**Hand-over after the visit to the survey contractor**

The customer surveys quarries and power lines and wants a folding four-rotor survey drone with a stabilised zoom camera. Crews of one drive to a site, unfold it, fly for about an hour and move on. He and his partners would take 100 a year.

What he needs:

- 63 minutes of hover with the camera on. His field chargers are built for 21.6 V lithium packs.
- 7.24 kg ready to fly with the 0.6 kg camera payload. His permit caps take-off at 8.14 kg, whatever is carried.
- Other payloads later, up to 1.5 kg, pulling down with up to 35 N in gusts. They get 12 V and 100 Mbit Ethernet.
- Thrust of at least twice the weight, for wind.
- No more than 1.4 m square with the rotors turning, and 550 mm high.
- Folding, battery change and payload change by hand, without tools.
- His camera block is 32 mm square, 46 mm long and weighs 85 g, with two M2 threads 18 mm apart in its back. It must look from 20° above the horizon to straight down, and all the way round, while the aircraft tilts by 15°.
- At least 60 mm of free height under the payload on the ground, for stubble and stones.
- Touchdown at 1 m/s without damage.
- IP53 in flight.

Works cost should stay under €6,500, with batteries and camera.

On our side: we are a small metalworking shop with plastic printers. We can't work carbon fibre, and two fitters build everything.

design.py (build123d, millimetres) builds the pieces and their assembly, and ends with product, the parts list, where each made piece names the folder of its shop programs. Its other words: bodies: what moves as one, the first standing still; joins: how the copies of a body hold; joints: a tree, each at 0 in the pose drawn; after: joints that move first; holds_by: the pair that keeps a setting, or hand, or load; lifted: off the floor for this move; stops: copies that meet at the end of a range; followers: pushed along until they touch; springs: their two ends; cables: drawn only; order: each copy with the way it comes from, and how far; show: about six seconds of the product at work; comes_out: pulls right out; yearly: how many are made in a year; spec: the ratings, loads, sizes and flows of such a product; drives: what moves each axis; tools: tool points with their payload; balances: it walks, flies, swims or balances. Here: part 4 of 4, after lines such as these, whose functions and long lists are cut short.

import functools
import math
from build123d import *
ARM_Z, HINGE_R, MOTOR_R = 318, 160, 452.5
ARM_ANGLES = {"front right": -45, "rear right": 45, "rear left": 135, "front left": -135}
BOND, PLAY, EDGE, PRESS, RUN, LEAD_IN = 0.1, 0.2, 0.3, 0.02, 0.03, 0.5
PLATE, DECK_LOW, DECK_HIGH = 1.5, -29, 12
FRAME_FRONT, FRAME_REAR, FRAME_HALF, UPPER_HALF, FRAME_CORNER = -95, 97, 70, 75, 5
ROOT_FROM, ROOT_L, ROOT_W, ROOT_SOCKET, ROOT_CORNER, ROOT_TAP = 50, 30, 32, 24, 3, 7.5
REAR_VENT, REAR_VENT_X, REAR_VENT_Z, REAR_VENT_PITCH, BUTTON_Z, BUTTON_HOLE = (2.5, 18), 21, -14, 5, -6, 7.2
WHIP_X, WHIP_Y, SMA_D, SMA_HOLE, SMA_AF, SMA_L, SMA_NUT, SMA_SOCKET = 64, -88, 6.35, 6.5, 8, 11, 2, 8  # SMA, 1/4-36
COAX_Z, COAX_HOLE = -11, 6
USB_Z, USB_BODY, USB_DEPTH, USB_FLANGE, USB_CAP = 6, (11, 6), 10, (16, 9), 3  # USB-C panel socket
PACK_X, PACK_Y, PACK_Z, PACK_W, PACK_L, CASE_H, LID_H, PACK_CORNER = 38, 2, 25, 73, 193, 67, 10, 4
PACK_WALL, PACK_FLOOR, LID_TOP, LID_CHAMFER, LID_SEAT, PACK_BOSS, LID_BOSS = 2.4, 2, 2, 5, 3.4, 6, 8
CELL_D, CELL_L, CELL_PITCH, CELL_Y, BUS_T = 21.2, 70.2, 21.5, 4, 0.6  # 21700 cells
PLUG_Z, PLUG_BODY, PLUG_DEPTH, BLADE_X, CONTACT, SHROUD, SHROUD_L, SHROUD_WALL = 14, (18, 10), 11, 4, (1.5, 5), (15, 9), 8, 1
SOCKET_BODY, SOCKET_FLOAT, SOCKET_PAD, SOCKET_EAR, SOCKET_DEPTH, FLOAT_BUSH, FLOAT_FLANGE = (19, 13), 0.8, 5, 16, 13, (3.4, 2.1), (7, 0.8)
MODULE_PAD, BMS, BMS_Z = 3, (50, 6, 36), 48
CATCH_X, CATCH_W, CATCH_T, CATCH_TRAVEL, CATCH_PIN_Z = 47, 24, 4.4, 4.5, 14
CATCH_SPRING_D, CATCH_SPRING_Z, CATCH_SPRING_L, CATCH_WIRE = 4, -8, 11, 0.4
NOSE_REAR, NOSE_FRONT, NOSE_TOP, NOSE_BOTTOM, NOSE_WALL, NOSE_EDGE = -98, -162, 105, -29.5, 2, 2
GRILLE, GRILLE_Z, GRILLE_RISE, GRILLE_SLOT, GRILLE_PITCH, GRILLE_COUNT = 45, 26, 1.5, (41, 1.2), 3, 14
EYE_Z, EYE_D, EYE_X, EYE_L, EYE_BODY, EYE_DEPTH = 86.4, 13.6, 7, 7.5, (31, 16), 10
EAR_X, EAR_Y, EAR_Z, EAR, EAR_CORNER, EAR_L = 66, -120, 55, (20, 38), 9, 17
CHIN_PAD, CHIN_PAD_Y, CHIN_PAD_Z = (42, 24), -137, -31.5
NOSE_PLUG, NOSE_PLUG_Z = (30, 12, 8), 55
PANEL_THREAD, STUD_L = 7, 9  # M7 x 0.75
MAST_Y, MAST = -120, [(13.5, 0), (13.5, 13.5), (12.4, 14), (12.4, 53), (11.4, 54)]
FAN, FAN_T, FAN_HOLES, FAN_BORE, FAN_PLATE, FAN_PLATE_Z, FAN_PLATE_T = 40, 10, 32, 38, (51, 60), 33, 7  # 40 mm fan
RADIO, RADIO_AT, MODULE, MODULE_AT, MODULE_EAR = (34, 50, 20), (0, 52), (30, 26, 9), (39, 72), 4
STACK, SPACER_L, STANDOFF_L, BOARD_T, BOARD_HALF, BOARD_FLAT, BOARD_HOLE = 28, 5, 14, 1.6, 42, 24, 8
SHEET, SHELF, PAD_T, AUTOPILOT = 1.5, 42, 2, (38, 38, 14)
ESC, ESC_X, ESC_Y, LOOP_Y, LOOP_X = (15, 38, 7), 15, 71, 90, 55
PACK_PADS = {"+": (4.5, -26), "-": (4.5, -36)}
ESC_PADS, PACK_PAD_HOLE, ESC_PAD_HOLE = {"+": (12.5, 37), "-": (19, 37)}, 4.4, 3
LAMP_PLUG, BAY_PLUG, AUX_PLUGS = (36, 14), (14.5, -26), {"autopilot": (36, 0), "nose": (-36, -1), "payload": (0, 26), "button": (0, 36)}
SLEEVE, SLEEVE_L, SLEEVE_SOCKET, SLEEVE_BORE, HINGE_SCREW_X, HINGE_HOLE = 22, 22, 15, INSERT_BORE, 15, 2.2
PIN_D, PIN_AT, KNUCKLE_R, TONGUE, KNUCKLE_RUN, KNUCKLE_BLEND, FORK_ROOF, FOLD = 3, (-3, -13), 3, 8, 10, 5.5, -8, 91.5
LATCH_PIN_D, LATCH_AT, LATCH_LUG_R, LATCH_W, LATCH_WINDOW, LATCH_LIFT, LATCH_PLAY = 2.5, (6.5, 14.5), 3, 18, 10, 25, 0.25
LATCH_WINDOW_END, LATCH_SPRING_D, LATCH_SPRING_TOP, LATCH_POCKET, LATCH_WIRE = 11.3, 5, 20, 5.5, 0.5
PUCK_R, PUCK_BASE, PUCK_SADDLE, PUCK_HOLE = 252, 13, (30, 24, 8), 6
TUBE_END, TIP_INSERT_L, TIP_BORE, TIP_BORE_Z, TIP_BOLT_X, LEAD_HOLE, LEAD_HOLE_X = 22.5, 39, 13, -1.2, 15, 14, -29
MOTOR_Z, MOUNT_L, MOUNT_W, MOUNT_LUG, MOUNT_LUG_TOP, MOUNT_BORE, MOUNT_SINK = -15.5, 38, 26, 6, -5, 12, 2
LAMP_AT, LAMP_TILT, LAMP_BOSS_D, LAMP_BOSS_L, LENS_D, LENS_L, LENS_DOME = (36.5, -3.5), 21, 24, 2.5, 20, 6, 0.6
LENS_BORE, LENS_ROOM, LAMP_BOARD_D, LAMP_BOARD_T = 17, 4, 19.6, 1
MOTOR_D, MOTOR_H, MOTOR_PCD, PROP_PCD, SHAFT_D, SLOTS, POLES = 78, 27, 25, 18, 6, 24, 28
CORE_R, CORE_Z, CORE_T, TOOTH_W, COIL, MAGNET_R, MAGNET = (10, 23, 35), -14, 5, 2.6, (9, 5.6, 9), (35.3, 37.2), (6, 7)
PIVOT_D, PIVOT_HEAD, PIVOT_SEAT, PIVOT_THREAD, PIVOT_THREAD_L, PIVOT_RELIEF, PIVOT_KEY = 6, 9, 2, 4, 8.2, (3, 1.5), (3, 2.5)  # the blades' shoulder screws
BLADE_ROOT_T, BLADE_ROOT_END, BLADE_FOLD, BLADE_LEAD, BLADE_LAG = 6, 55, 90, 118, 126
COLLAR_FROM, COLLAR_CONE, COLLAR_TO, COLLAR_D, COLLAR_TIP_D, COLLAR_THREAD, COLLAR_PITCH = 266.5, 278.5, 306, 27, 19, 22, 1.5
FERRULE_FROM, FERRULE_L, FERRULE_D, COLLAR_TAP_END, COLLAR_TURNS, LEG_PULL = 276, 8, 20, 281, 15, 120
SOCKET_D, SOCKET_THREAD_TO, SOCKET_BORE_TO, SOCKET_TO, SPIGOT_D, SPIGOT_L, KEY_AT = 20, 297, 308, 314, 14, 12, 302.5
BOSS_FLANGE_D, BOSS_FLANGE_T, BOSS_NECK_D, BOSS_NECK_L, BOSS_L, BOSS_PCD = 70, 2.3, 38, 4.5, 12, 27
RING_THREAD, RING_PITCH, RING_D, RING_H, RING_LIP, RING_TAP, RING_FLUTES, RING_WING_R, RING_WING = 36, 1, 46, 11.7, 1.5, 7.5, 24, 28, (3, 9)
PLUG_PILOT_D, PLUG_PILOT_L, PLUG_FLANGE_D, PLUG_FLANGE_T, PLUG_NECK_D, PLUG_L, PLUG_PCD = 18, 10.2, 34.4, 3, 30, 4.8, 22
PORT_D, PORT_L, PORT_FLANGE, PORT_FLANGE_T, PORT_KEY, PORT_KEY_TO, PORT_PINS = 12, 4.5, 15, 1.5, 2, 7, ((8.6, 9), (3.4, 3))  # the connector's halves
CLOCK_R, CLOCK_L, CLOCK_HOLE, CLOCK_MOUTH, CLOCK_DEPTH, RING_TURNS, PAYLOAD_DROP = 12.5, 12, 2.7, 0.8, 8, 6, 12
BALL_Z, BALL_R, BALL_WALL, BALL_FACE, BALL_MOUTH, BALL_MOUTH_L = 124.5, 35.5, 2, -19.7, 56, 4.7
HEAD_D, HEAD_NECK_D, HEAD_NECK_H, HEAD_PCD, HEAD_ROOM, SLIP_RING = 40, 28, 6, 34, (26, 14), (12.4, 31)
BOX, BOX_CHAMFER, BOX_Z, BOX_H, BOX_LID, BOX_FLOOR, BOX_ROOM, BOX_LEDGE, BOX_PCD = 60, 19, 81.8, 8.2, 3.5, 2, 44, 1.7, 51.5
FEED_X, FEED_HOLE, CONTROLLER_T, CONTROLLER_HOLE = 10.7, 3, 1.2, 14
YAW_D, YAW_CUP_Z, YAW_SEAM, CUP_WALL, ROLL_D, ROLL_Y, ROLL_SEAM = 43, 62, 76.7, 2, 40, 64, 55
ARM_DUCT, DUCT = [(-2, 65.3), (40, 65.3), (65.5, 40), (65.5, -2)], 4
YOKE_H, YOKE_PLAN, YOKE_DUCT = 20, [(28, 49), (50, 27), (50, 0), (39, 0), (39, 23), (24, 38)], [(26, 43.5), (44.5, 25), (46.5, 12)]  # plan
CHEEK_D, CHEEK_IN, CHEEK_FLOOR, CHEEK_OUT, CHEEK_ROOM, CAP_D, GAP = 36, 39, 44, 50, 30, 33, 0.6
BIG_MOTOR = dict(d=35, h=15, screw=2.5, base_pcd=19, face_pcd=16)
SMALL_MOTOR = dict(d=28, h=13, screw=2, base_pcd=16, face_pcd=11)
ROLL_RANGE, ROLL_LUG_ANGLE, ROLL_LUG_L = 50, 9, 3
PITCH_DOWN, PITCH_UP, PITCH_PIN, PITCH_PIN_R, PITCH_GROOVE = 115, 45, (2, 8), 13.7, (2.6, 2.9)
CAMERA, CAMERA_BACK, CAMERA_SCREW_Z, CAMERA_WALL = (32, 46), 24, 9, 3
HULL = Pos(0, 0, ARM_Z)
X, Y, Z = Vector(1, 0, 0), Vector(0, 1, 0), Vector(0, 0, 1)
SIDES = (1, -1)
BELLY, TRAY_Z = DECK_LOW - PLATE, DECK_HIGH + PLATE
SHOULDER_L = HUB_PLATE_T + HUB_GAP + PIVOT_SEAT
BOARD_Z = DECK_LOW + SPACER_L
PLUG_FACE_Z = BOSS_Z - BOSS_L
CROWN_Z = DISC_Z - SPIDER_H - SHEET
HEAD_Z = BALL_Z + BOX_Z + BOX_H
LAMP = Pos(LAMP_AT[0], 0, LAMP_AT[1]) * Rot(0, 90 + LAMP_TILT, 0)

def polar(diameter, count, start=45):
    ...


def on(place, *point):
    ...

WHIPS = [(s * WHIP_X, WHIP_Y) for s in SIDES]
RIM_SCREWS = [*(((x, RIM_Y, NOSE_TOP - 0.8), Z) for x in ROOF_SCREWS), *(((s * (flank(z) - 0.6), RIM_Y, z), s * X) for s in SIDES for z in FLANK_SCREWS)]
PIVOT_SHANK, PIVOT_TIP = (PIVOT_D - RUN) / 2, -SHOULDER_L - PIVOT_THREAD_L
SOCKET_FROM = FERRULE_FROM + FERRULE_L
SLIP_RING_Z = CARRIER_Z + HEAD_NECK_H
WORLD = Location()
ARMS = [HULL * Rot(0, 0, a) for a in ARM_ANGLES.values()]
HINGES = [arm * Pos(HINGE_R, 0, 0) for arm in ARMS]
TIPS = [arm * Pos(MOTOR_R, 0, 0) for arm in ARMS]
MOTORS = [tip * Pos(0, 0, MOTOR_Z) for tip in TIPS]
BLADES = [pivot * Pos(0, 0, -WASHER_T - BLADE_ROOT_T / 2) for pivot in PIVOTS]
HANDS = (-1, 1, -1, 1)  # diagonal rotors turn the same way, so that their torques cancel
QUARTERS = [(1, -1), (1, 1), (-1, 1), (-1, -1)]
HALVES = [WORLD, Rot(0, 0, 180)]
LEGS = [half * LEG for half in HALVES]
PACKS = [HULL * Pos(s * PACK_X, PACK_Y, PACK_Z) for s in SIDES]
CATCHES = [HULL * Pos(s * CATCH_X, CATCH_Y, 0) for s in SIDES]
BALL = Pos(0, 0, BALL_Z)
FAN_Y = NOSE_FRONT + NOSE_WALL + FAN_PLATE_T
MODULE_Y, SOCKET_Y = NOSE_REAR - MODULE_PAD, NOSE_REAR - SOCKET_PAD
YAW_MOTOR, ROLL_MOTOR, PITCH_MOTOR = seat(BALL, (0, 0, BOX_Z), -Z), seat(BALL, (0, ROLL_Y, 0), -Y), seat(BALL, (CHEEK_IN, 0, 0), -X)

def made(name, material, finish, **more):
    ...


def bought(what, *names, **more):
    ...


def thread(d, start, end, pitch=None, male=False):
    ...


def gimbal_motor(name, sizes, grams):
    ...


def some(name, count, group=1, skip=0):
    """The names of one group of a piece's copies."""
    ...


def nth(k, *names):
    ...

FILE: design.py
def way(frame, x, y, z):
    return [round(v, 6) for v in on(frame, x, y, z) - frame.position]


def put(copies, frame=WORLD, toward=None, travel=60, **more):
    step = {"put": [copies] if isinstance(copies, str) else copies, **more}
    return {**step, "from": way(frame, *toward), "travel": travel} if toward else step


def group(name, *steps):
    return {"group": name, "steps": list(steps)}


def wire(d, finish, *runs):
    """A cable along straight runs, each (body, frame, points), with its corners rounded."""
    stops = [(body, on(frame, *p)) for body, frame, points in runs for p in points]
    heading = [(b - a).normalized() for (_, a), (_, b) in zip(stops, stops[1:])]
    through = [(*stops[0], heading[0])]
    for k in range(1, len(stops) - 1):
        (body, corner), before, after = stops[k], heading[k - 1], heading[k]
        turn = math.radians(before.get_angle(after))
        room = min((corner - through[-1][1]).length - 0.2, (stops[k + 1][1] - corner).length - 0.2)
        reach = min(BEND * d * math.tan(turn / 2), room)
        through += [(body, corner - before * reach, before), (body, corner + after * reach, after)] if turn > 0.1 else [(body, corner, after)]
    through.append((*stops[-1], heading[-1]))
    return {"d": d, "finish": finish, "through": [[body, [round(v, 2) for v in at], [round(v, 3) for v in to]] for body, at, to in through]}


def pair(d, *runs, video=False):
    """A red and a black core side by side along the same runs, and the video lead beside them if there is one."""
    stops, cores = [(body, on(frame, *p)) for body, frame, points in runs for p in points], [RED_WIRE, BLACK_WIRE, *[VIDEO_WIRE] * video]
    heading = [(b - a).normalized() for (_, a), (_, b) in zip(stops, stops[1:])]
    side = heading[0].cross(Z if abs(heading[0].Z) < 0.9 else X).normalized() * (d + BOND)
    shifts = [side]
    for before, after in zip(heading, [*heading[1:], heading[-1]]):
        shifts.append(side - before * side.dot(before + after) / before.dot(before + after))
        side = shifts[-1] - after * shifts[-1].dot(after)
    return [wire(d, finish, *((body, WORLD, [at + shift * ((len(cores) - 1) / 2 - k)]) for (body, at), shift in zip(stops, shifts))) for k, finish in enumerate(cores)]


ALU, HARD_ALU, BRIGHT, ANODISED, CARBON = "aluminium 6061-T6", "aluminium 7075-T6", "aluminium", "#1c1c1d anodised aluminium", "#1e1e1f plastic"
BRASS, STAINLESS = "brass C360", "stainless steel 303"
GREY, DARK, BLACK, GLOSS = "#58595a paint", "#303132 paint", "#202021 plastic", "#0c0c0d paint"
RED_WIRE, BLACK_WIRE, SIGNAL_WIRE, VIDEO_WIRE = "red rubber", "black rubber", "grey rubber", "blue rubber"
BAY_CONNECTOR = "floating blade battery socket, 80 A, 150 A peak, with sunk contacts, signal pins and two bushes"
MOTOR = "brushless outrunner motor 7005, 230 rpm/V, 22 V 700 W"
GIMBAL_TORQUE = {"Yaw": (0.06, 0.1), "Roll": (0.06, 0.1), "Pitch": (0.02, 0.04)}  # N m, rated and peak
FOUR, TWO = range(1, 5), range(1, 3)
ARM_TUBES = [*some("Arm tube", 3), "Puck arm tube-1"]
BLADE_COPIES = [f"{'Clockwise' if HANDS[k // 2] < 0 else 'Anticlockwise'} blade-{k // 4 * 2 + k % 2 + 1}" for k in range(8)]
ARM_BODIES, LATCH_BODIES, ROTOR_BODIES = ([f"{name} {kind}" for name in ARM_ANGLES] for kind in ("arm", "latch", "rotor"))
BLADE_BODIES = [f"{name} blade {n}" for name in ARM_ANGLES for n in TWO]
PACK_BODIES, CATCH_BODIES, LEG_BODIES, COLLAR_BODIES = ([f"{side} {kind}" for side in ("right", "left")] for kind in ("pack", "catch", "leg", "collar"))
BEND, BOARD_TOP, ESC_TOP = 3.2, BOARD_Z + BOARD_T, DECK_LOW + ESC[2]
CONTROLLER_TOP, CHEEK_LANE = BALL_Z + BOX_Z + BOX_FLOOR + BOX_LEDGE + CONTROLLER_T, (CHEEK_FLOOR + CHEEK_OUT) / 2
THIN_LANE = (2.75, 1.4)  # beside the phases in the tube
LEAD_CROSSING = 7  # the left bay's minus lead passes so far behind its plus lead
PHASES = [(-1.65, -1, -3.3, 11), (1.65, -1, 3.3, 18), (0, 1.9, 0, 14.5)]  # in the tube (across, up), at the motor, over the controller

# To the nose's plug from the front, right, left and downward rangefinders, and from the fan
NOSE_PLUG_Y, NOSE_PLUG_REAR, NOSE_PLUG_X = FAN_Y + NOSE_PLUG[2] / 2, FAN_Y + NOSE_PLUG[2], NOSE_PLUG[0] / 2
SENSOR_RUNS = [[(-8, -146.5, EYE_Z), (-8, -138, EYE_Z), (-8, -138, NOSE_PLUG_Z), (-8, NOSE_PLUG_REAR, NOSE_PLUG_Z)],
               *([(s * 48, EAR_Y, 58), (s * 41, EAR_Y, 58), (s * 41, -132, 58), (s * 24, NOSE_PLUG_Y, 58), (s * NOSE_PLUG_X, NOSE_PLUG_Y, 58)] for s in SIDES),
               [(-10, CHIN_PAD_Y, -13.5), (-10, CHIN_PAD_Y, -4), (-25, CHIN_PAD_Y, -4), (-25, NOSE_PLUG_Y, 30), (-25, NOSE_PLUG_Y, 52), (-NOSE_PLUG_X, NOSE_PLUG_Y, 52)],
               [(8, NOSE_PLUG_Y, GRILLE_Z + FAN / 2), (8, NOSE_PLUG_Y, NOSE_PLUG_Z - NOSE_PLUG[1] / 2)]]


def motor_parts(k):
    return [*nth(k, "Motor base", "Motor core", "Motor winding"), *some("Motor bearing", 2, k)], nth(k, "Motor bell", "Motor magnets")


def arm_wires(k):
    """Folding the arm draws 21 mm of each wire out of the hull, where it lies in a loop. From arm to root block the wires share a stiff, slippery sleeve,
    which pushes them back as the arm opens, and whose last bow lies in the hinge's pockets. The sleeve is left out"""
    arm, body, (sx, sy) = ARMS[k], ARM_BODIES[k], QUARTERS[k]
    mirrored = lambda *points: ("frame", HULL, [(sx * x, sy * y, z) for x, y, z in points])
    wires = []
    for v, w, spread, lane in PHASES:
        v, spread, exit_x = sx * sy * v, sx * sy * spread, MOTOR_R - TUBE_END
        corner = on(arm, ROOT_FROM - 3, v, w)
        wires.append(wire(3.2, BLACK_WIRE, (body, arm, [(exit_x, spread, MOTOR_Z), (exit_x - w + MOTOR_Z, spread, w), (HINGE_R + 60, v, w)]),
                          ("frame", arm, [(HINGE_R - 60, v, w), (ROOT_FROM - 3, v, w)]), mirrored((lane, abs(corner.Y), w), (lane, LOOP_Y, w), (lane, LOOP_Y, ESC_TOP + 1.6), (lane, ESC_Y - 3, ESC_TOP + 1.6))))
    for (x, y), finish, lane in zip(ESC_PADS.values(), (RED_WIRE, BLACK_WIRE), (ESC_X - 3, ESC_X + 3.5)):
        wires.append(wire(3.2, finish, mirrored((x, y, BOARD_TOP), (x, y, -11), (lane, ESC_Y - 13, -11), (lane, ESC_Y - 13, ESC_TOP))))
    wires += pair(1, mirrored((8.2, AUTOPILOT[1] / 2, 7), (8.2, ESC_Y - 9, 7), (8.2, ESC_Y - 9, ESC_TOP)))
    lamp = [tuple(on(LAMP, 0, 0, z)) for z in (LAMP_BOSS_L - LENS_L - LAMP_BOARD_T, -10)]
    return wires + pair(1.1, (body, TIPS[k], [*lamp, (TUBE_END - 1, 3, 0), (-TUBE_END, 3, 0), (-70, 3, 3)]), (body, arm, [(HINGE_R + 60, *THIN_LANE)]),
                        ("frame", arm, [(HINGE_R - 60, *THIN_LANE), (ROOT_FROM - 8, *THIN_LANE)]), mirrored((*LAMP_PLUG, 2), (LOOP_X, LAMP_PLUG[1], 2), (LOOP_X, LAMP_PLUG[1], -7), (*LAMP_PLUG, -7), (*LAMP_PLUG, BOARD_TOP)))


def pack_wires(k):
    """Plus is the -x blade of every plug and socket, so that either pack goes in either bay."""
    s, body, front = SIDES[k], PACK_BODIES[k], PACK_WALL - PACK_L / 2
    y, under, (plug_x, plug_y) = SOCKET_Y - 10, PACK_Z + PLUG_Z - SOCKET_BODY[1] / 2, BAY_PLUG
    signal = [(plug_x, plug_y, BOARD_TOP), (plug_x, plug_y, 7), (12, y + 6, 7), (12, y + 6, 22), (PACK_X, y + 6, 22), (PACK_X, y + 6, under)]
    wires = [wire(2, SIGNAL_WIRE, ("frame", HULL, [(s * x, y, z) for x, y, z in signal])),
             wire(2, SIGNAL_WIRE, (body, PACKS[k], [(0, front + 4.5, PLUG_Z + PLUG_BODY[1] / 2), (0, front + 4.5, BMS_Z - BMS[2] / 2)]))]
    for (x, pad_y), z, e, finish in zip(PACK_PADS.values(), (5, -3), (-1, 1), (RED_WIRE, BLACK_WIRE)):
        pole, lane = s * PACK_X + e * BLADE_X, y + LEAD_CROSSING * (s < 0 < e)
        wires += [wire(4.2, finish, ("frame", HULL, [(s * x, pad_y, BOARD_TOP), (s * x, pad_y, z), (s * x, lane, z), (pole, lane, z), (pole, y, under)])),
                  wire(4.2, finish, (body, PACKS[k], [(e * BLADE_X, front + 4.5, PLUG_Z + PLUG_BODY[1] / 2), (e * BLADE_X, front + 4.5, BMS_Z - BMS[2] / 2)])),
                  wire(4.2, finish, (body, PACKS[k], [(e * CELL_PITCH, front + BMS[1], BMS_Z + 10), (e * CELL_PITCH, CELL_Y - 4 * CELL_PITCH + PLAY, BMS_Z + 10)]))]
    return [*wires, wire(2, SIGNAL_WIRE, (body, PACKS[k], [(0, front + BMS[1], BMS_Z), (0, CELL_Y - 4 * CELL_PITCH + PLAY, BMS_Z)]))]


def coax(*points):
    return wire(1.6, BLACK_WIRE, ("frame", HULL, points))


def hull_pair(*points):
    return pair(1.2, ("frame", HULL, points))


def gimbal_wires():
    """From the slip ring's shaft down the yaw arm to the roll motor, and on round the yoke to the pitch motor and the camera."""
    back, lane = ARM_DUCT[2][0], 1
    arm = lambda x, *more: ("yaw", BALL, [(x, 0, BOX_Z - 5), (x, 0, ARM_DUCT[0][1]), *((x, y, z) for y, z in ARM_DUCT[1:3]), *more])
    yoke = lambda s, *more: ("roll", BALL, [(s * x, y, 0) for x, y in ((lane, YOKE_DUCT[0][1]), *YOKE_DUCT[:2], (CHEEK_LANE, YOKE_DUCT[2][1] + 3), *more)])
    return [*pair(0.9, arm(0, (0, back, 14), (0, ROLL_Y, 12))),
            *pair(0.9, arm(lane, (lane, back, 0)), yoke(1, (CHEEK_LANE, 3.5), (CHEEK_IN, 3.5))),
            *pair(0.9, arm(-lane, (-lane, back, 0)), yoke(-1, (CHEEK_LANE, 0)), ("pitch", BALL, [(-CAMERA[0] / 2, 0, 0)]), video=True)]


def arm_steps(k):
    arm, (fixed, turning) = ARMS[k - 1], motor_parts(k)
    lamp = TIPS[k - 1] * LAMP
    puck = [put("Puck grommet-1", arm, Z), put("Puck saddle-1", arm, Z), put("Compass puck-1", arm, Z)] if k == 4 else []
    return [group(f"drive {k}", put(fixed + turning), put(f"Motor mount-{k}", arm, Z), put(some("Motor screw", 4, k), arm, Z)),
            group(f"pod {k}", put(f"Pod cover-{k}"), put(f"Lamp board-{k}", lamp, Z), put(f"Lamp lens-{k}", lamp, Z)),
            group(f"arm {k}", put(ARM_TUBES[k - 1]), put(f"Hinge insert-{k + 4}", arm, -X), put(f"Tip insert-{k}", arm, X), put(f"Outer hinge-{k}", arm, -X),
                  put(f"Hinge bush-{k + 4}", arm, -X), put(f"Lead grommet-{k}", arm, -Z), put(f"Arm screw-{2 * k - 1}", arm, Y), put(f"Arm screw-{2 * k}", arm, -Y), put(f"Spring stud-{k}", arm, Z),
                  put(f"@drive {k}", arm, -Z), put(some("Mount bolt", 2, k), arm, Z), put(f"@pod {k}", arm, Z), put(f"Pod screw-{k}", arm, Z), *puck),
            put(f"@arm {k}", arm, X), put(f"Hinge pin-{k}", arm, Y, 30), put(f"Hinge clip-{k}", arm, -Z, 10),
            put(f"Latch spring-{k}", arm, Z), put(f"Latch lever-{k}", arm, Z), put(f"Latch pin-{k}", arm, Y, 25), put(f"Latch clip-{k}", arm, Z, 10)]


def stub_steps(k):
    arm = ARMS[k - 1]
    return [group(f"stub {k}", put(f"Root block-{k}"), *below(some("Deck dowel", 2, k)), put(f"Arm stub-{k}", arm, X), put(f"Hinge insert-{k}", arm, X), put(f"Inner hinge-{k}", arm, X), put(f"Hinge bush-{k}", arm, X),
                  *(put(screw, arm, out) for screw, out in zip(some("Stub screw", 3, k), (Y, -Y, Z)))), put(f"@stub {k}", arm, Z)]


def leg_steps(k):
    leg, half, pins = LEGS[k - 1], HALVES[k - 1], some("Tee pin", 3, k)
    return [group(f"socket {k}", put(f"Leg socket-{k}"), put(f"Key pin-{k}", leg, Y), put(f"Locking pellet-{k}", leg, X), put(f"Leg bracket-{k}", leg, Z), put(f"Socket pin-{k}", leg, Y)),
            put(f"@socket {k}", half, X), put(some("Bracket screw", 4, k), half, X, 20),
            group(f"leg {k}", put(f"Skid tee-{k}"), put(f"Skid tube-{k}", leg, Y, 200), put(f"Leg tube-{k}", leg, Z), put(pins[:2], leg, X), put(pins[2], leg, -Y),
                  put(f"Foot-{2 * k - 1}", leg, Y), put(f"Foot-{2 * k}", leg, -Y), put(f"Leg collar-{k}", leg, Z), put(f"Leg ferrule-{k}", leg, Z)),
            put(f"@leg {k}", leg, -Z)]


def pack_steps(k):
    return [group(f"pack {k}", put(f"Pack case-{k}"), put(f"Pack vent-{k}", WORLD, Y), put(f"Pack plug-{k}", path=[[0, 14, 0], [0, 0, 80]]), put(f"Protection board-{k}", WORLD, Z), put(f"Cell block-{k}", WORLD, Z, 80),
                  *above(f"Lid gasket-{k}", f"Pack lid-{k}", some("Lid screw", 6, k))),
            put(f"@pack {k}", WORLD, Y, 210, aside={f"Pack catch-{k}": [0, 0, -CATCH_TRAVEL]})]


def rotor_steps(k):
    """Washers, blades and hub are threaded on the screws, which stand in the plate."""
    return [group(f"propeller {k}", put(f"Propeller plate-{k}"), *below(some("Blade screw", 2, k)),
                  *above(some("Friction washer", 2, k), BLADE_COPIES[2 * k - 2:2 * k], some("Blade washer", 2, k), f"Propeller hub-{k}", some("Blade nut", 2, k))), *below(f"@propeller {k}", some("Hub screw", 4, k))]


def above(*puts):
    return [put(copies, WORLD, Z) for copies in puts]


def below(*puts):
    return [put(copies, WORLD, -Z) for copies in puts]

PAYLOAD_STEPS = [
    group("camera", put("Camera-1"), put("Camera back-1", WORLD, Y), put(some("Camera screw", 2), WORLD, Y)),
    group("ball", put("Camera shell-1"), put(nth(1, "Pitch stator", "Pitch rotor"), WORLD, X), put(some("Pitch face screw", 4), WORLD, -X, 80), put(nth(1, "Idler inner ring", "Idler outer ring"), WORLD, -X),
          put("@camera", WORLD, Y), put(some("Back screw", 2), WORLD, Y), put("Lens hood-1", WORLD, -Y), put("Window-1", WORLD, -Y)),
    group("yoke", put("Roll yoke-1"), put(nth(1, "Roll stator", "Roll rotor"), WORLD, Y), put(some("Roll face screw", 4), WORLD, -Y, 80), put("@ball", WORLD, -Y, 80),
          put("Pitch stop pin-1", WORLD, -X), put("Pitch axle-1", WORLD, -X), put(some("Axle screw", 4), WORLD, -X), put(some("Pitch base screw", 4), WORLD, X), put("Cheek cap-1", WORLD, X), put("Cheek cap-2", WORLD, -X)),
    group("cradle", put("Cradle plate-1"), *above(some("Damper", 4), "Carrier plate-1", some("Hanger post", 4)), *below(some("Hanger screw", 4))),
    group("crown", put("Coupling plug-1"), *above("Clocking pin-1", "Payload plug-1"),
          *below("Coupling ring-1", "Coupling disc-1", "Spider-1", "Crown plate-1", some("Coupling screw", 4), some("Spider screw", 4), some("Guide post", 4)), *above(some("Guide screw", 4))),
    group("payload", put("Yaw arm-1"), *above(nth(1, "Yaw stator", "Yaw rotor")), put(some("Yaw face screw", 4), WORLD, -Z, 100), put("@yoke", WORLD, -Y, 110), put(some("Roll base screw", 4), WORLD, Y),
          *above("Gimbal box-1", some("Yaw base screw", 4), "Gimbal controller-1", "Gimbal head-1", some("Head screw", 4), nth(1, "Slip ring", "Slip ring shaft"), "@cradle", some("Carrier screw", 4), "@crown", some("Hanger screw", 4, 2))),
    put("@payload", path=[[0, 0, -20], [0, -260, 0]])]

# Bulkhead and arms are wired through the upper plate's windows; the tray then closes the hull.
HULL_STEPS = [
    group("bulkhead", put("Bulkhead-1"), put("Bulkhead strip-1", WORLD, Y), *(put([f"Bay socket-{k}", *some("Socket bush", 2, k)], WORLD, -Y) for k in TWO), put(some("Socket screw", 4), WORLD, -Y),
          put(nth(1, "Radio", "Satellite receiver", "Sensor hub"), WORLD, -Y), put(some("Module screw", 6), WORLD, -Y)),
    put("@bulkhead", WORLD, -Y), put(some("Bulkhead screw", 2), WORLD, -Y), *(step for k in FOUR for step in arm_steps(k)),
    *above([*some("Deck gasket", 2), "Service gasket-1"]), put("Battery tray-1", path=[[0, 0, 5.5], [0, 1.2, 0], [0, 0, 100]]), *above(some("Tray screw", 4)),
    put(some("Bay screw", 2), WORLD, Y), put(some("Socket gasket", 2), WORLD, Y)]

NOSE_STEPS = [
    group("fan plate", put("Fan plate-1"), put("Grille mesh-1", WORLD, -Y), put("Nose plug-1", WORLD, Y)),
    group("nose", put("Nose cover-1"), *(put(f"Gill mesh-{k}", path=[[-s * 10, 4, 0], [0, 70, 0]]) for k, s in zip(TWO, SIDES)), put("Chin mesh-1", path=[[0, 0, 12], [0, 70, 0]]),
          put("Rangefinder-1", WORLD, Y, 80), put("Rangefinder-2", path=[[-20, 0, 0], [0, 50, 0]]), put("Rangefinder-3", path=[[20, 0, 0], [0, 50, 0]]),
          put("Rangefinder-4", path=[[0, 0, 15], [0, 60, 0]]), *above("Satellite antenna-1"), put("Antenna nut-1", path=[[0, 0, -12], [0, 40, 0]]),
          put("@fan plate", WORLD, Y, 80), put(some("Face screw", 2), WORLD, -Y), put("Fan-1", WORLD, Y, 80), put(some("Fan screw", 4), WORLD, Y, 80)),
    put("@nose", WORLD, -Y), *(put(f"Rim screw-{k}", WORLD, out, 15) for k, (_, out) in enumerate(RIM_SCREWS, 1))]

product = {
    "name": "Folding survey quadcopter with gimbal camera",
    "yearly": 100,
    "balances": True,
    "pieces": {
        **made("Lower plate", ALU, ANODISED), **made("Upper plate", ALU, ANODISED), **made("Autopilot shelf", "phenolic laminate", CARBON),
        **made("Crown plate", "phenolic laminate", CARBON), **made("Cradle plate", "phenolic laminate", CARBON), **made("Carrier plate", "phenolic laminate", CARBON),
        **made("Skirt", "ASA", "#4a4b4c plastic"), **made("Battery tray", "ASA", BLACK), **made("Bulkhead", "ASA", BLACK), **made("Fan plate", "ASA", BLACK), **made("Pack catch", "ASA", BLACK),
        **made("Pack case", "ASA", BLACK), **made("Pack lid", "ASA", BLACK), **made("Puck saddle", "ASA", BLACK), **made("Spider", "ASA", "#2c2c2d plastic"),
        **made("Nose cover", "resin", GREY), **made("Pod cover", "ASA", DARK),
        **made("Gimbal head", "ASA", GLOSS), **made("Gimbal box", "ASA", GLOSS), **made("Yaw arm", "ASA", GLOSS), **made("Roll yoke", "ASA", GLOSS), **made("Camera shell", "ASA", GLOSS),
        **made("Root block", ALU, ANODISED), **made("Leg post", ALU, ANODISED), **made("Leg bracket", HARD_ALU, BRIGHT), **made("Motor mount", ALU, ANODISED),
        **made("Inner hinge", HARD_ALU, BRIGHT), **made("Outer hinge", HARD_ALU, BRIGHT), **made("Latch lever", HARD_ALU, BRIGHT),
        **made("Arm stub", ALU, ANODISED), **made("Arm tube", ALU, ANODISED), **made("Puck arm tube", ALU, ANODISED), **made("Leg tube", HARD_ALU, ANODISED), **made("Skid tube", HARD_ALU, ANODISED),
        **made("Hinge insert", ALU, BRIGHT), **made("Tip insert", ALU, BRIGHT), **made("Propeller hub", ALU, ANODISED), **made("Propeller plate", ALU, ANODISED),
        **made("Leg socket", HARD_ALU, BRIGHT, threads=[thread(COLLAR_THREAD, (0, 0, 0), (0, 0, SOCKET_THREAD_TO - SOCKET_FROM), COLLAR_PITCH, True)]),
        **made("Leg collar", ALU, ANODISED, threads=[thread(COLLAR_THREAD, (0, 0, COLLAR_TO - COLLAR_FROM), (0, 0, COLLAR_TAP_END - COLLAR_FROM), COLLAR_PITCH)]),
        **made("Leg ferrule", ALU, BRIGHT), **made("Skid tee", ALU, BRIGHT), **made("Foot", "silicone", "#eceded plastic"),
        **made("Coupling boss", ALU, ANODISED, threads=[thread(RING_THREAD, (0, 0, -BOSS_L), (0, 0, -BOSS_NECK_L - 2), RING_PITCH, True)]),
        **made("Coupling ring", ALU, ANODISED, threads=[thread(RING_THREAD, (0, 0, RING_H), (0, 0, RING_H - RING_TAP), RING_PITCH)]),
        **made("Coupling plug", ALU, BRIGHT), **made("Coupling disc", ALU, BRIGHT), **made("Hanger post", ALU, BRIGHT), **made("Guide post", ALU, ANODISED),
        **made("Pitch axle", BRASS, "brass"), **made("Cheek cap", ALU, GLOSS), **made("Lens hood", ALU, GLOSS), **made("Camera back", ALU, ANODISED),
        **made("Blade screw", STAINLESS, "stainless steel", threads=[thread(PIVOT_THREAD, (0, 0, PIVOT_TIP), (0, 0, -SHOULDER_L - PIVOT_RELIEF[1]), male=True)]),
        **made("Lamp lens", "PC", "#c8402c plastic"), **made("Autopilot pad", "foam", "black foam"), **made("Deck gasket", "foam", "black foam"),
        **made("Service gasket", "foam", "black foam"), **made("Bulkhead strip", "foam", "black foam"), **made("Socket gasket", "foam", "black foam"), **made("Lid gasket", "foam", "black foam"),
        **made("Stub gasket", "foam", "black foam"),
        **made("Latch spring", "stainless steel 304", "stainless steel"), **made("Catch spring", "stainless steel 304", "stainless steel"),
        **made("Distribution board", "FR4", "green"), **made("Lamp board", "FR4", "white"),
        **bought("ISO7380 M3x6", "Shelf screw", "Pod screw", finish="blackened steel"), **bought("ISO7045 M2x5", "Stub screw", "Arm screw", finish="blackened steel"),
        **bought("ISO7380 M3x8", "Plate screw", "Motor screw", "Boss screw", finish="blackened steel"), **bought("ISO7380 M3x12", "Bracket screw", finish="blackened steel"),
        **bought("ISO7380 M3x14", "Stack screw", finish="blackened steel"), **bought("spring pin ISO 8752 3 x 20, drawn as fitted", "Tee pin", finish="blackened steel", material="steel", grams=0.7),
        **bought("ISO7380 M3x22", "Coupling screw", finish="blackened steel"), **bought("ISO7380 M3x25", "Mount bolt", finish="blackened steel"),
        **bought("ISO7380 M2.5x5", "Yaw base screw", finish="blackened steel"),
        **bought("ISO7380 M2.5x6", "Guide screw", "Hanger screw", "Yaw face screw", "Roll base screw", "Roll face screw", finish="blackened steel"),
        **bought("ISO4762 M3x10", "Hub screw", finish="blackened steel"), **bought("ISO4762 M2x8", "Pitch base screw", finish="blackened steel"),
        **bought("ISO4762 M2x6", "Pitch face screw", "Camera screw", finish="blackened steel"),
        **bought("ISO10511 M4", "Blade nut", finish="blackened steel"), **bought("ISO4762 M2x5", "Spring stud", finish="stainless steel"),
        **bought("TAPPING 2.2x6.5", "Rim screw", "Module screw", "Face screw", "Spider screw", "Carrier screw", "Head screw", "Axle screw", finish="blackened steel"),
        **bought("TAPPING 2.2x9.5", "Lid screw", "Socket screw", "Back screw", finish="blackened steel"), **bought("TAPPING 2.9x9.5", "Skirt screw", "Bulkhead screw", finish="blackened steel"),
        **bought("TAPPING 2.9x13", "Tray screw", "Bay screw", finish="blackened steel"), **bought("TAPPING 2.9x16", "Fan screw", finish="blackened steel"),
        **bought("hardened stainless dowel pin ISO 8734 3 x 22", "Socket pin", finish="stainless steel", material="stainless steel 420", grams=1.2),
        **bought("hardened stainless clevis pin 3 f8, grip 22, grooved for a retaining ring", "Hinge pin", finish="stainless steel", material="stainless steel 420", grams=1.4),
        **bought("hardened stainless clevis pin 2.5 f8, grip 18, grooved for a retaining ring", "Latch pin", finish="stainless steel", material="stainless steel 420", grams=0.8),
        **bought("DIN6799 2.3", "Hinge clip", finish="stainless steel"), **bought("DIN6799 1.9", "Latch clip", finish="stainless steel"),
        **bought("ISO2338 3x20", "Key pin"), **bought("ISO2338 2.5x8", "Catch pin", "Deck dowel"), **bought("ISO2338 2.5x12", "Clocking pin"), **bought("ISO2338 2x8", "Pitch stop pin"),
        **bought("stainless wave spring washer 6.4 x 12 x 0.2, 1.3 high when free, 40 N at 0.6", "Friction washer", finish="stainless steel", material="stainless spring steel 301", grams=0.13, flexible=True),
        **bought("nylon shim washer 6.2 x 13 x 0.5", "Blade washer", finish="black plastic", material="PA6", grams=0.1),
        **bought("urethane rubber locking pellet 3 x 2.5", "Locking pellet", finish="black rubber", material="rubber", grams=0.02),
        **bought("self-adhesive water-repellent vent mesh 41", "Grille mesh", finish="black plastic", grams=0.2),
        **bought("self-adhesive water-repellent vent mesh 9 x 43", "Gill mesh", finish="black plastic", grams=0.1),
        **bought("self-adhesive water-repellent vent mesh 22 x 22", "Vent mesh", finish="black plastic", grams=0.1),
        **bought("self-adhesive water-repellent vent mesh 33 x 9", "Chin mesh", finish="black plastic", grams=0.1),
        **bought("self-adhesive battery vent membrane 20, which breathes and bursts at 0.2 bar", "Pack vent", finish="black plastic", grams=0.1),
        **bought("BEARING 6800", "Idler inner ring", "Idler outer ring"),
        **bought("hexagon spacer 3.2 x 5", "Board spacer", finish="aluminium", material="aluminium", grams=0.3),
        **bought("hexagon standoff M3 x 14", "Standoff", finish="aluminium", material="aluminium", grams=0.7, threads=[thread(3, (0, 0, 0), (0, 0, STANDOFF_L))]),
        **bought(MOTOR, "Motor base", finish=DARK, material="aluminium", grams=31, threads=[thread(3, (x, y, 0), (x, y, -5.5)) for x, y in polar(MOTOR_PCD, 4)]),
        **bought(MOTOR, "Motor core", finish="steel", material="steel", grams=58), **bought(MOTOR, "Motor winding", finish="copper", material="copper", grams=40),
        **bought(MOTOR, "Motor bearing", finish="steel", material="steel", grams=4), **bought(MOTOR, "Motor magnets", finish="steel", material="steel", grams=17),
        **bought(MOTOR, "Motor bell", finish=ANODISED, material="aluminium", grams=44, threads=[thread(3, (x, y, -MOTOR_H), (x, y, 7 - MOTOR_H)) for x, y in polar(PROP_PCD, 4)]),
        **bought("carbon folding propeller blade 24 x 10 inch with flanged steel pivot bush, clockwise", "Clockwise blade", finish="#3c3c3c plastic", material="carbon fibre", grams=26),
        **bought("carbon folding propeller blade 24 x 10 inch with flanged steel pivot bush, anticlockwise", "Anticlockwise blade", finish="#3c3c3c plastic", material="carbon fibre", grams=26),
        **bought("brushless motor controller, 6 cells, 45 A, with heat sink", "Motor controller", finish="aluminium", grams=14),
        **bought("flight controller 5 V 2.5 W with inertial sensors and barometer", "Autopilot", finish="orange plastic", grams=38),
        **bought("data and video radio 2.4 GHz with Ethernet, 12 V 5 W", "Radio", finish="aluminium", grams=58),
        **bought("RTK satellite receiver 5 V 0.7 W", "Satellite receiver", finish="blue plastic", grams=15),
        **bought("CAN sensor hub 12 V 0.5 W with 5 V outputs", "Sensor hub", finish="black plastic", grams=12),
        **bought("sealed junction with five keyed sensor sockets and a 20-way harness plug", "Nose plug", finish="black plastic", grams=3),
        **bought("sealed USB-C panel socket with cap and lead", "Service port", finish="black rubber", grams=3),
        **bought("twin-lens laser rangefinder 5 V 0.35 W", "Rangefinder", finish="#101010 plastic", grams=6),
        **bought("fan 40 x 10, 12 V 1 W", "Fan", finish="black plastic", grams=14),
        **bought("satellite and compass puck 5 V 0.6 W, CAN", "Compass puck", finish="#464748 plastic", grams=42),
        **bought("SMA bulkhead jack", "Antenna jack", finish="brass", material="brass", grams=3, threads=[thread(SMA_D, (0, 0, 0), (0, 0, SMA_L), 0.706, True)]),
        **bought("panel nut 1/4-36", "Jack nut", finish="blackened steel", material="steel", grams=0.4, threads=[thread(SMA_D, (0, 0, 0), (0, 0, SMA_NUT), 0.706)]),
        **bought("rod antenna 2.4 GHz, SMA", "Rod antenna", finish="#111112 plastic", grams=9, threads=[thread(SMA_D, (0, 0, 0), (0, 0, -SMA_SOCKET), 0.706)]),
        **bought("helical satellite antenna with stud and lead", "Satellite antenna", finish="#38383a plastic", grams=21, threads=[thread(PANEL_THREAD, (0, 0, 0), (0, 0, -STUD_L), 0.75, True)]),
        **bought("sealed momentary push button M7, normally open, 24 V 0.5 A", "Stop button", finish="red plastic", grams=4, threads=[thread(PANEL_THREAD, (0, 0, 0), (0, 0, -8), 0.75, True)]),
        **bought("panel nut M7 x 0.75", "Button nut", "Antenna nut", finish="brass", material="brass", grams=1, threads=[thread(PANEL_THREAD, (0, 0, 0), (0, 0, 2), 0.75)]),
        **bought("welded block of 24 lithium-ion cells 21700, 6S4P, 21.6 V 20 Ah, with thermistor", "Cell block", finish="#3f8f6a plastic", grams=1690),
        **bought("smart battery board 6S 120 A with 150 A fuse, balancer, shunt, CAN, soft-start main switch and ideal diode", "Protection board", finish="green plastic", grams=36),
        **bought("shrouded blade battery plug, 80 A, 150 A peak, with signal pins", "Pack plug", finish="yellow plastic", grams=7),
        **bought(BAY_CONNECTOR, "Bay socket", finish="yellow plastic", grams=9), **bought(BAY_CONNECTOR, "Socket bush", finish="brass", material="brass", grams=0.3),
        **bought("keyed 12-way spring-pin connector 12 mm with flange, 2 A, pins", "Payload socket", finish="black plastic", grams=2),
        **bought("keyed 12-way spring-pin connector 12 mm with flange, 2 A, pads", "Payload plug", finish="black plastic", grams=2),
        **bought("flanged nylon cable bush 11 x 10 x 17", "Hinge bush", finish="black plastic", material="PA6", grams=0.4),
        **bought("rubber grommet 14 x 2", "Lead grommet", finish="black rubber", material="rubber", grams=0.1),
        **bought("rubber grommet 6 x 4", "Puck grommet", finish="black rubber", material="rubber", grams=0.1),
        **bought("gimbal damper ball 21 mm", "Damper", finish="black rubber", material="rubber", grams=3),
        **bought("capsule slip ring 12.4 mm, 24 ways, 2 A, for 100 Mbit Ethernet", "Slip ring", "Slip ring shaft", finish="black plastic", grams=5),
        **bought("three-axis gimbal controller 12 V 3 W", "Gimbal controller", finish="green plastic", grams=8),
        **bought("zoom camera block with inertial sensor and Ethernet output, 12 V 3 W", "Camera", finish="#08080a plastic", grams=85, threads=[thread(2, (0, CAMERA_BACK, s * CAMERA_SCREW_Z), (0, CAMERA_BACK - 4, s * CAMERA_SCREW_Z)) for s in SIDES]),
        **bought("coated glass window 39 x 2", "Window", finish="#08080a plastic", material="glass", grams=6),
        **gimbal_motor("Yaw", BIG_MOTOR, 27), **gimbal_motor("Roll", BIG_MOTOR, 27), **gimbal_motor("Pitch", SMALL_MOTOR, 16),
    },
    "bodies": {
        "frame": ["Lower plate-1"],
        **{ARM_BODIES[k - 1]: [ARM_TUBES[k - 1], *nth(k + 4, "Hinge insert", "Hinge bush"), *nth(k, "Outer hinge", "Lead grommet", "Spring stud", "Latch spring", "Tip insert", "Motor mount", "Pod cover", "Pod screw", "Lamp board", "Lamp lens"),
                               *some("Arm screw", 2, k), *some("Mount bolt", 2, k), *some("Motor screw", 4, k), *motor_parts(k)[0], *(nth(1, "Puck grommet", "Puck saddle", "Compass puck") if k == 4 else [])] for k in FOUR},
        **{LATCH_BODIES[k - 1]: nth(k, "Latch lever", "Latch pin", "Latch clip") for k in FOUR},
        **{ROTOR_BODIES[k - 1]: [*motor_parts(k)[1], *nth(k, "Propeller hub", "Propeller plate"), *some("Hub screw", 4, k), *(c for name in ("Blade screw", "Blade nut", "Blade washer", "Friction washer") for c in some(name, 2, k))] for k in FOUR},
        **{body: [blade] for body, blade in zip(BLADE_BODIES, BLADE_COPIES)},
        **{PACK_BODIES[k - 1]: [*nth(k, "Pack case", "Lid gasket", "Pack lid", "Cell block", "Protection board", "Pack plug", "Pack vent"), *some("Lid screw", 6, k)] for k in TWO},
        **{CATCH_BODIES[k - 1]: [f"Pack catch-{k}"] for k in TWO},
        **{LEG_BODIES[k - 1]: [*nth(k, "Leg tube", "Leg ferrule", "Skid tee", "Skid tube"), *some("Tee pin", 3, k), *some("Foot", 2, k)] for k in TWO},
        **{COLLAR_BODIES[k - 1]: [f"Leg collar-{k}"] for k in TWO},
        "payload ring": ["Coupling ring-1"],
        "payload": [*nth(1, "Coupling plug", "Payload plug", "Clocking pin", "Coupling disc", "Spider", "Crown plate", "Cradle plate", "Carrier plate", "Gimbal head", "Slip ring", "Gimbal box", "Gimbal controller", "Yaw stator"),
                    *(c for name in ("Coupling screw", "Spider screw", "Guide post", "Guide screw", "Hanger post", "Damper", "Carrier screw", "Head screw", "Yaw base screw") for c in some(name, 4)), *some("Hanger screw", 8)],
        "yaw": [*nth(1, "Yaw arm", "Yaw rotor", "Slip ring shaft", "Roll stator"), *some("Yaw face screw", 4), *some("Roll base screw", 4)],
        "roll": [*nth(1, "Roll yoke", "Roll rotor", "Pitch stator", "Pitch axle", "Pitch stop pin", "Idler inner ring"), *some("Cheek cap", 2), *some("Roll face screw", 4), *some("Pitch base screw", 4), *some("Axle screw", 4)],
        "pitch": [*nth(1, "Camera shell", "Pitch rotor", "Idler outer ring", "Camera", "Camera back", "Lens hood", "Window"), *some("Pitch face screw", 4), *some("Camera screw", 2), *some("Back screw", 2)],
    },
    # Glue is epoxy on tubes, inserts and sockets. What may need changing (sensors, lamps, caps, hood, slip ring, the packs' boards) sits on tape or silicone, and the gaskets are self-adhesive.
    # The motor controllers sit on heat-conducting tape: the lower plate sheds their 18 W in hover at about 30 K over the air.
    # Machine screws go in with threadlocker, which has no join of its own
    "joins": [
        *([*nth(k, a, b), how] for k in FOUR for a, b, how in (("Arm stub", "Root block", "glue"), ("Stub gasket", "Arm stub", "glue"), ("Arm stub", "Inner hinge", "glue"), ("Hinge insert", "Arm stub", "glue"), ("Hinge clip", "Hinge pin", "snap"),
                                                               ("Hinge bush", "Inner hinge", "glue"), ("Latch clip", "Latch pin", "snap"), ("Lamp lens", "Pod cover", "glue"), ("Lamp board", "Pod cover", "glue"))),
        *([ARM_TUBES[k - 1], other, "glue"] for k in FOUR for other in (f"Outer hinge-{k}", f"Hinge insert-{k + 4}", f"Tip insert-{k}", f"Lead grommet-{k}")),
        *([f"Hinge bush-{k + 4}", f"Outer hinge-{k}", "glue"] for k in FOUR),
        *([dowel, host, "press"] for k, host in enumerate((*some("Root block", 4), *some("Leg post", 2)), 1) for dowel in some("Deck dowel", 2, k)),
        *([f"Motor controller-{k}", "Lower plate-1", "glue"] for k in FOUR), *([f"Rangefinder-{k}", "Nose cover-1", "glue"] for k in FOUR),
        *([f"Foot-{k}", f"Skid tube-{(k + 1) // 2}", "press"] for k in FOUR), *([f"Damper-{k}", f"{plate} plate-1", "snap"] for k in FOUR for plate in ("Cradle", "Carrier")),
        *([*nth(k, a, b), how] for k in TWO for a, b, how in (("Cell block", "Pack case", "glue"), ("Protection board", "Pack case", "glue"), ("Pack plug", "Pack case", "glue"), ("Lid gasket", "Pack case", "glue"), ("Pack vent", "Pack case", "glue"), ("Leg socket", "Leg bracket", "glue"),
                                                              ("Socket pin", "Leg bracket", "press"), ("Key pin", "Leg socket", "press"), ("Leg ferrule", "Leg tube", "glue"), ("Leg tube", "Skid tee", "glue"), ("Skid tube", "Skid tee", "glue"))),
        *([f"Tee pin-{k + 1}", f"Skid tee-{k // 3 + 1}", "press"] for k in range(6)),
        *([f"Locking pellet-{k}", host, "press"] for k, host in enumerate((*some("Leg socket", 2), "Coupling boss-1"), 1)),
        *([f"{mesh} mesh-{k}", host, "glue"] for k in TWO for mesh, host in (("Gill", "Nose cover-1"), ("Vent", "Skirt-1"))), *([f"Deck gasket-{k}", "Upper plate-1", "glue"] for k in TWO), ["Grille mesh-1", "Fan plate-1", "glue"],
        *([copy, "Bulkhead-1", "glue"] for copy in (*some("Socket gasket", 2), "Bulkhead strip-1")),
        *([f"Catch pin-{k}", "Skirt-1", "glue"] for k in TWO), *([f"Cheek cap-{k}", "Roll yoke-1", "glue"] for k in TWO),
        *([*nth(1, a, b), how] for a, b, how in (("Autopilot pad", "Autopilot shelf", "glue"), ("Autopilot", "Autopilot pad", "glue"), ("Puck grommet", "Puck arm tube", "glue"), ("Puck saddle", "Puck arm tube", "glue"), ("Compass puck", "Puck saddle", "glue"),
                                                 ("Service gasket", "Upper plate", "glue"), ("Service port", "Skirt", "glue"), ("Chin mesh", "Nose cover", "glue"), ("Nose plug", "Fan plate", "glue"), ("Pitch stop pin", "Roll yoke", "glue"),
                                                 ("Payload socket", "Lower plate", "glue"), ("Payload plug", "Coupling plug", "glue"), ("Clocking pin", "Coupling plug", "press"), ("Slip ring", "Gimbal head", "glue"),
                                                 ("Slip ring shaft", "Yaw rotor", "glue"), ("Gimbal controller", "Gimbal box", "glue"), ("Idler outer ring", "Camera shell", "glue"),
                                                 ("Lens hood", "Camera shell", "glue"), ("Window", "Lens hood", "glue"))),
    ],
    "joints": [
        *({"name": ARM_BODIES[k], "type": "hinge", "on": "frame", "moves": ARM_BODIES[k], "at": list(on(HINGES[k], PIN_AT[0], 0, PIN_AT[1])), "axis": way(ARMS[k], *Y), "range": [0, FOLD], "lifted": True,
           "after": {LATCH_BODIES[k]: LATCH_LIFT, BLADE_BODIES[2 * k]: -HANDS[k] * BLADE_FOLD, BLADE_BODIES[2 * k + 1]: HANDS[k] * BLADE_FOLD,
                     COLLAR_BODIES[k // 2]: 360 * COLLAR_TURNS, LEG_BODIES[k // 2]: LEG_PULL}, "holds_by": nth(k + 1, "Latch lever", "Inner hinge")} for k in range(4)),
        *({"name": LATCH_BODIES[k], "type": "hinge", "on": ARM_BODIES[k], "moves": LATCH_BODIES[k], "at": list(on(HINGES[k], LATCH_AT[0], 0, LATCH_AT[1])), "axis": way(ARMS[k], *Y), "range": [0, LATCH_LIFT]} for k in range(4)),
        *({"name": ROTOR_BODIES[k], "type": "hinge", "on": ARM_BODIES[k], "moves": ROTOR_BODIES[k], "at": list(on(MOTORS[k], 0, 0, CORE_Z)), "axis": [0, 0, HANDS[k]]} for k in range(4)),
        *({"name": BLADE_BODIES[k], "type": "hinge", "on": ROTOR_BODIES[k // 2], "moves": BLADE_BODIES[k], "at": list(BLADES[k].position), "axis": [0, 0, HANDS[k // 2]], "range": [-BLADE_LAG, BLADE_LEAD],
           "holds_by": [f"Friction washer-{k + 1}", BLADE_COPIES[k]]} for k in range(8)),
        *({"name": CATCH_BODIES[k], "type": "slide", "on": "frame", "moves": CATCH_BODIES[k], "at": list(on(CATCHES[k], 0, 0, CATCH_PIN_Z)), "axis": [0, 0, -1], "range": [0, CATCH_TRAVEL]} for k in range(2)),
        *({"name": PACK_BODIES[k], "type": "slide", "on": "frame", "moves": PACK_BODIES[k], "at": list(PACKS[k].position), "axis": [0, 1, 0], "range": [0, PACK_L], "comes_out": True,
           "after": {CATCH_BODIES[k]: CATCH_TRAVEL}, "holds_by": nth(k + 1, "Pack catch", "Pack case")} for k in range(2)),
        *({"name": LEG_BODIES[k], "type": "slide", "on": "frame", "moves": LEG_BODIES[k], "at": list(on(LEGS[k], 0, 0, SOCKET_FROM)), "axis": way(LEGS[k], *-Z), "range": [0, LEG_PULL], "comes_out": True, "lifted": True,
           "after": {COLLAR_BODIES[k]: 360 * COLLAR_TURNS}, "holds_by": nth(k + 1, "Leg collar", "Leg socket")} for k in range(2)),
        *({"name": COLLAR_BODIES[k], "type": "screw", "on": "frame", "moves": COLLAR_BODIES[k], "at": list(on(LEGS[k], 0, 0, SOCKET_FROM)), "axis": way(LEGS[k], *-Z), "pitch": COLLAR_PITCH,
           "range": [0, 360 * COLLAR_TURNS], "comes_out": True} for k in range(2)),
        {"name": "payload ring", "type": "screw", "on": "frame", "moves": "payload ring", "at": [0, 0, PLUG_FACE_Z], "axis": [0, 0, -1], "pitch": RING_PITCH, "range": [0, 360 * RING_TURNS], "comes_out": True},
        {"name": "payload", "type": "slide", "on": "frame", "moves": "payload", "at": [0, 0, PLUG_FACE_Z], "axis": [0, 0, -1], "range": [0, PAYLOAD_DROP], "comes_out": True},
        {"name": "yaw", "type": "hinge", "on": "payload", "moves": "yaw", "at": list(YAW_MOTOR.position), "axis": [0, 0, 1], "range": [-180, 180]},
        {"name": "roll", "type": "hinge", "on": "yaw", "moves": "roll", "at": list(ROLL_MOTOR.position), "axis": [0, 1, 0], "range": [-ROLL_RANGE, ROLL_RANGE]},
        {"name": "pitch", "type": "hinge", "on": "roll", "moves": "pitch", "at": list(BALL.position), "axis": [-1, 0, 0], "range": [-PITCH_DOWN, PITCH_UP]},
    ],
    "stops": [
        *({"joint": ARM_BODIES[k - 1], "at": at, "between": nth(k, "Outer hinge", "Inner hinge")} for k in FOUR for at in (0, FOLD)),
        *({"joint": LATCH_BODIES[k - 1], "at": at, "between": nth(k, "Latch lever", "Outer hinge")} for k in FOUR for at in (0, LATCH_LIFT)),
        *({"joint": BLADE_BODIES[k], "at": at, "between": [BLADE_COPIES[k], f"Propeller hub-{k // 2 + 1}"]} for k in range(8) for at in (-BLADE_LAG, BLADE_LEAD)),
        *({"joint": LEG_BODIES[k - 1], "at": 0, "between": nth(k, "Leg ferrule", "Leg socket")} for k in TWO),
        *({"joint": CATCH_BODIES[k - 1], "at": at, "between": nth(k, "Pack catch", "Catch pin")} for k in TWO for at in (0, CATCH_TRAVEL)),
        *({"joint": PACK_BODIES[k - 1], "at": 0, "between": [f"Pack case-{k}", "Battery tray-1"]} for k in TWO),
        *({"joint": "roll", "at": s * ROLL_RANGE, "between": nth(1, "Roll yoke", "Yaw arm")} for s in SIDES),
        *({"joint": "pitch", "at": at, "between": nth(1, "Camera shell", "Pitch stop pin")} for at in (-PITCH_DOWN, PITCH_UP)),
    ],
    "followers": [{"joint": "payload", "between": ["Coupling plug-1", "Coupling ring-1"], "toward": 1}],  # the payload lies on the ring's lip and goes up and down with it
    "springs": [
        *({"copy": f"Latch spring-{k + 1}", "from": [ARM_BODIES[k], list(on(HINGES[k], HINGE_SCREW_X, 0, SLEEVE / 2))], "to": [LATCH_BODIES[k], list(on(HINGES[k], HINGE_SCREW_X, 0, LATCH_SPRING_TOP))]} for k in range(4)),
        *({"copy": f"Catch spring-{k + 1}", "from": ["frame", list(on(CATCHES[k], 0, 0, CATCH_SPRING_Z))], "to": [CATCH_BODIES[k], list(on(CATCHES[k], 0, 0, CATCH_SPRING_Z + CATCH_SPRING_L))]} for k in range(2)),
    ],
    # A rotor hovers at 2620 rpm on 0.56 N m and 14 A, 750 W for all; at 3929 rpm it gives 46 N on 1.26 N m, 31 A and 19.4 V.
    # The gimbal's motors drive directly and would run at some 400 rpm on 12 V; their controller holds them to 300 degrees a second.
    "drives": [
        *({"joint": ROTOR_BODIES[k - 1], "by": nth(k, "Motor base", "Motor bell"), "rated": 0.9, "peak": 1.3, "speed": 3929 * 6} for k in FOUR),
        *({"joint": name.lower(), "by": nth(1, f"{name} stator", f"{name} rotor"), "rated": rated, "peak": peak, "speed": 300} for name, (rated, peak) in GIMBAL_TORQUE.items()),
    ],
    "tools": [{"on": "Coupling boss-1", "at": [0, 0, PLUG_FACE_Z], "payload_kg": 1.5}],

    # Rails
    #   21.6 V, 35 A in hover, 120 A peak: two packs, each through its fused protection board and blade connector, on 10 AWG to the distribution board; either bears the peak alone.
    #     Each pack feeds through its ideal diode, which it bridges only while both stand within 0.1 V, so that neither charges the other. It reports voltage, current and charge on CAN, by its socket's signal lead.
    #   12 V, 2 A: fused converter on the distribution board, for lamps, radio, sensor hub and fan, which take 0.8 A.
    #   12 V, 2 A: a second one for the payload alone; gimbal and camera take 1.5 A at most.
    #   5 V, 1 A: fused converter on the distribution board, for autopilot and puck; the sensor hub makes its own for rangefinders and receiver.
    # Loads and inputs
    #   Rotor motors, 31 A peak: one 45 A controller each; a 14 AWG pair from the board, three phase wires through stub, hinge and arm, and a signal lead from the autopilot. No encoder or brake.
    #   Gimbal motors, 1 A together, with their encoders: the gimbal controller, fed through the coupling's 12 ways (12 V and ground 4, CAN 2, Ethernet 4, spare 2).
    #     Roll, pitch and camera lie beyond the slip ring's 24 ways (phases 6, encoders 4, camera supply 4, inertial sensor 2, Ethernet 4, spare 4).
    #   Camera: video and zoom go by 100 Mbit Ethernet, the blue lead, through slip ring, gimbal controller and coupling straight to the radio.
    #   Rangefinders, fan, radio and receiver: the sensor hub, on one CAN and 12 V harness. Puck: the autopilot, through the front left arm. Lamps: a pair in each arm.
    #     What sits in the nose cover meets in the nose's plug; its harness and the antenna's lead lie in loops, and let the cover stand 100 mm off.
    #   Stop button, which is the power switch too: held for two seconds, it grounds the packs' switch line, and their main switches close or open. That cuts all seven drives.
    #     A pack stays off when it is pushed in, and a broken lead changes nothing. While the rotors turn, they are stopped by radio.
    #   Service port: USB to the autopilot, for logs and firmware.
    "cables": [
        *(w for k in range(4) for w in arm_wires(k)), *(w for k in range(2) for w in pack_wires(k)),
        *hull_pair((*AUX_PLUGS["autopilot"], BOARD_TOP), (*AUX_PLUGS["autopilot"], 2), (AUTOPILOT[0] / 2, 0, 2)),
        *hull_pair((*AUX_PLUGS["button"], BOARD_TOP), (*AUX_PLUGS["button"], BUTTON_Z), (0, FRAME_REAR - 14, BUTTON_Z)),
        wire(3, BLACK_WIRE, ("frame", HULL, [(0, FRAME_REAR - USB_DEPTH, USB_Z), (0, AUTOPILOT[1] / 2, USB_Z)])),
        *hull_pair((*AUX_PLUGS["payload"], BOARD_TOP), (*AUX_PLUGS["payload"], -12), (0, 2, -12), (0, 2, BELLY + PORT_L)),
        wire(2.6, VIDEO_WIRE, ("frame", HULL, [(0, -2, BELLY + PORT_L), (0, -2, -12), (0, -117, -12), (0, -117, RADIO_AT[1] - RADIO[1] / 2)])),
        *hull_pair((*AUX_PLUGS["nose"], BOARD_TOP), (*AUX_PLUGS["nose"], 7), (-18, -36, 7), (-21, -101, 7), (-21, -117, 18), (-21, -117, 50), (-27, -117, 62), (-27, MODULE_Y - MODULE[2], 62)),
        *hull_pair((0, -AUTOPILOT[1] / 2, 7), (0, -109, 7), (0, -109, RADIO_AT[1] - RADIO[1] / 2)),
        *(w for s in SIDES for w in hull_pair((s * (MODULE_AT[0] - MODULE[0] / 2), -106, 70), (s * RADIO[0] / 2, -106, 70))),
        *(coax((x, y, DECK_LOW + 7), (x, y, COAX_Z), (x, -106, COAX_Z), (s * 30, -122, COAX_Z), (s * 10, -118, 12), (s * 10, -118, RADIO_AT[1] - RADIO[1] / 2)) for s, (x, y) in zip(SIDES, WHIPS)),
        coax((0, MAST_Y, NOSE_TOP - STUD_L), (0, MAST_Y, 86), (19, -128, 86), (19, -128, 24), (33, -128, 24), (33, -128, 80), (33, MODULE_Y - MODULE[2], 80)),
        *(w for run in SENSOR_RUNS for w in hull_pair(*run)),
        wire(3, BLACK_WIRE, ("frame", HULL, [(6, NOSE_PLUG_REAR, NOSE_PLUG_Z), (6, -130, NOSE_PLUG_Z), (6, -130, 10), (-31, -130, 10), (-31, -130, 72), (-31, MODULE_Y - MODULE[2], 72)])),
        *pair(1.1, (ARM_BODIES[3], ARMS[3], [(PUCK_R, 0, PUCK_BASE), (PUCK_R, 0, 4.8), (HINGE_R + 60, -THIN_LANE[0], THIN_LANE[1])]), ("frame", ARMS[3], [(r, -THIN_LANE[0], THIN_LANE[1]) for r in (HINGE_R - 60, ROOT_FROM - 8)]),
              ("frame", HULL, [(-33, -8, 7), (-LOOP_X, -8, 7), (-LOOP_X, -8, -2), (-AUTOPILOT[0] / 2, -8, -2)])),
        *pair(1.2, ("payload", WORLD, [(-3, 0, PLUG_FACE_Z - PLUG_L), (-3, 0, CROWN_Z - 1), (-FEED_X, 0, SLIP_RING_Z + 4), (-FEED_X, 0, CONTROLLER_TOP)])),
        wire(2.6, VIDEO_WIRE, ("payload", WORLD, [(0, 3.5, PLUG_FACE_Z - PLUG_L), (0, 3.5, CROWN_Z), (0, FEED_X, SLIP_RING_Z + 3), (0, FEED_X, CONTROLLER_TOP)])),
        *pair(1.2, ("payload", WORLD, [(FEED_X, 0, CONTROLLER_TOP), (FEED_X, 0, HEAD_Z + 9), (SLIP_RING[0] / 2, 0, HEAD_Z + 9)]), video=True),
        *pair(1.2, ("payload", BALL, [(BIG_MOTOR["d"] / 2 - 4, 0, BOX_Z + BOX_FLOOR + BOX_LEDGE), (BIG_MOTOR["d"] / 2 - 4, 0, BOX_Z)])),
        *gimbal_wires(),
    ],
    "order": [
        put("Lower plate-1"), *below("Payload socket-1", "Coupling boss-1"), put("Locking pellet-3", WORLD, Y),
        *above(some("Boss screw", 4), some("Antenna jack", 2), some("Motor controller", 4), some("Board spacer", 4), "Distribution board-1", some("Standoff", 4)), *below(some("Stack screw", 4), some("Jack nut", 2)),
        *above("Autopilot shelf-1", some("Shelf screw", 4), "Autopilot pad-1", "Autopilot-1"),
        group("skirt", put("Skirt-1"), put(some("Vent mesh", 2), path=[[0, -20, 0], [0, 0, 50]]), put(nth(1, "Stop button", "Service port"), WORLD, Y), put("Button nut-1", path=[[0, -20, 0], [0, 0, 40]]),
              *above(some("Catch spring", 2), some("Pack catch", 2)), put(some("Catch pin", 2), WORLD, Y)),
        *(group(f"post {k}", put(f"Leg post-{k}"), *below(some("Deck dowel", 2, k + 4))) for k in TWO),
        *above("@skirt", "@post 1", "@post 2"), *(step for k in FOUR for step in stub_steps(k)), *below(some("Skirt screw", 4), some("Plate screw", 22)),
        *above(some("Stub gasket", 4), "Upper plate-1", some("Plate screw", 22, 2)),
        *HULL_STEPS, *NOSE_STEPS, *(step for k in TWO for step in leg_steps(k)), *PAYLOAD_STEPS, *below(some("Rod antenna", 2)),
        *(step for k in TWO for step in pack_steps(k)), *(step for k in FOUR for step in rotor_steps(k)),
    ],
    "show": [
        {"move": dict.fromkeys(LATCH_BODIES, LATCH_LIFT), "seconds": 0.3}, {"move": dict.fromkeys(ARM_BODIES, FOLD / 2), "seconds": 0.7},
        {"move": dict.fromkeys(ARM_BODIES, 0), "seconds": 0.7}, {"move": dict.fromkeys(LATCH_BODIES, 0), "seconds": 0.3},
        {"move": {**dict.fromkeys(ROTOR_BODIES, 720), "pitch": -90}, "seconds": 1.1, "steady": True},
        {"move": {**dict.fromkeys(ROTOR_BODIES, 1800), "pitch": -45, "yaw": 120, "roll": 25}, "seconds": 1.1, "steady": True},
        {"move": {**dict.fromkeys(ROTOR_BODIES, 3240), "yaw": -120, "roll": -25}, "seconds": 1.5, "steady": True},
        {"move": {**dict.fromkeys(ROTOR_BODIES, 3960), "pitch": 0, "yaw": 0, "roll": 0}, "seconds": 1.1, "steady": True},
    ],
    # Full thrust is given for the arm that the puck's hole weakens; the others are alike.
    "spec": {"size": [1088, 1088, 486], "grams": 7240, "volts": 21.6, "watts": 810, "run_hours": 1.05, "ip": 53,
             "loads": [{"on": "Motor mount-4", "newtons": 46, "way": [0, 0, 1]}, {"on": "Coupling plug-1", "newtons": 35, "way": [0, 0, -1]}]},
}
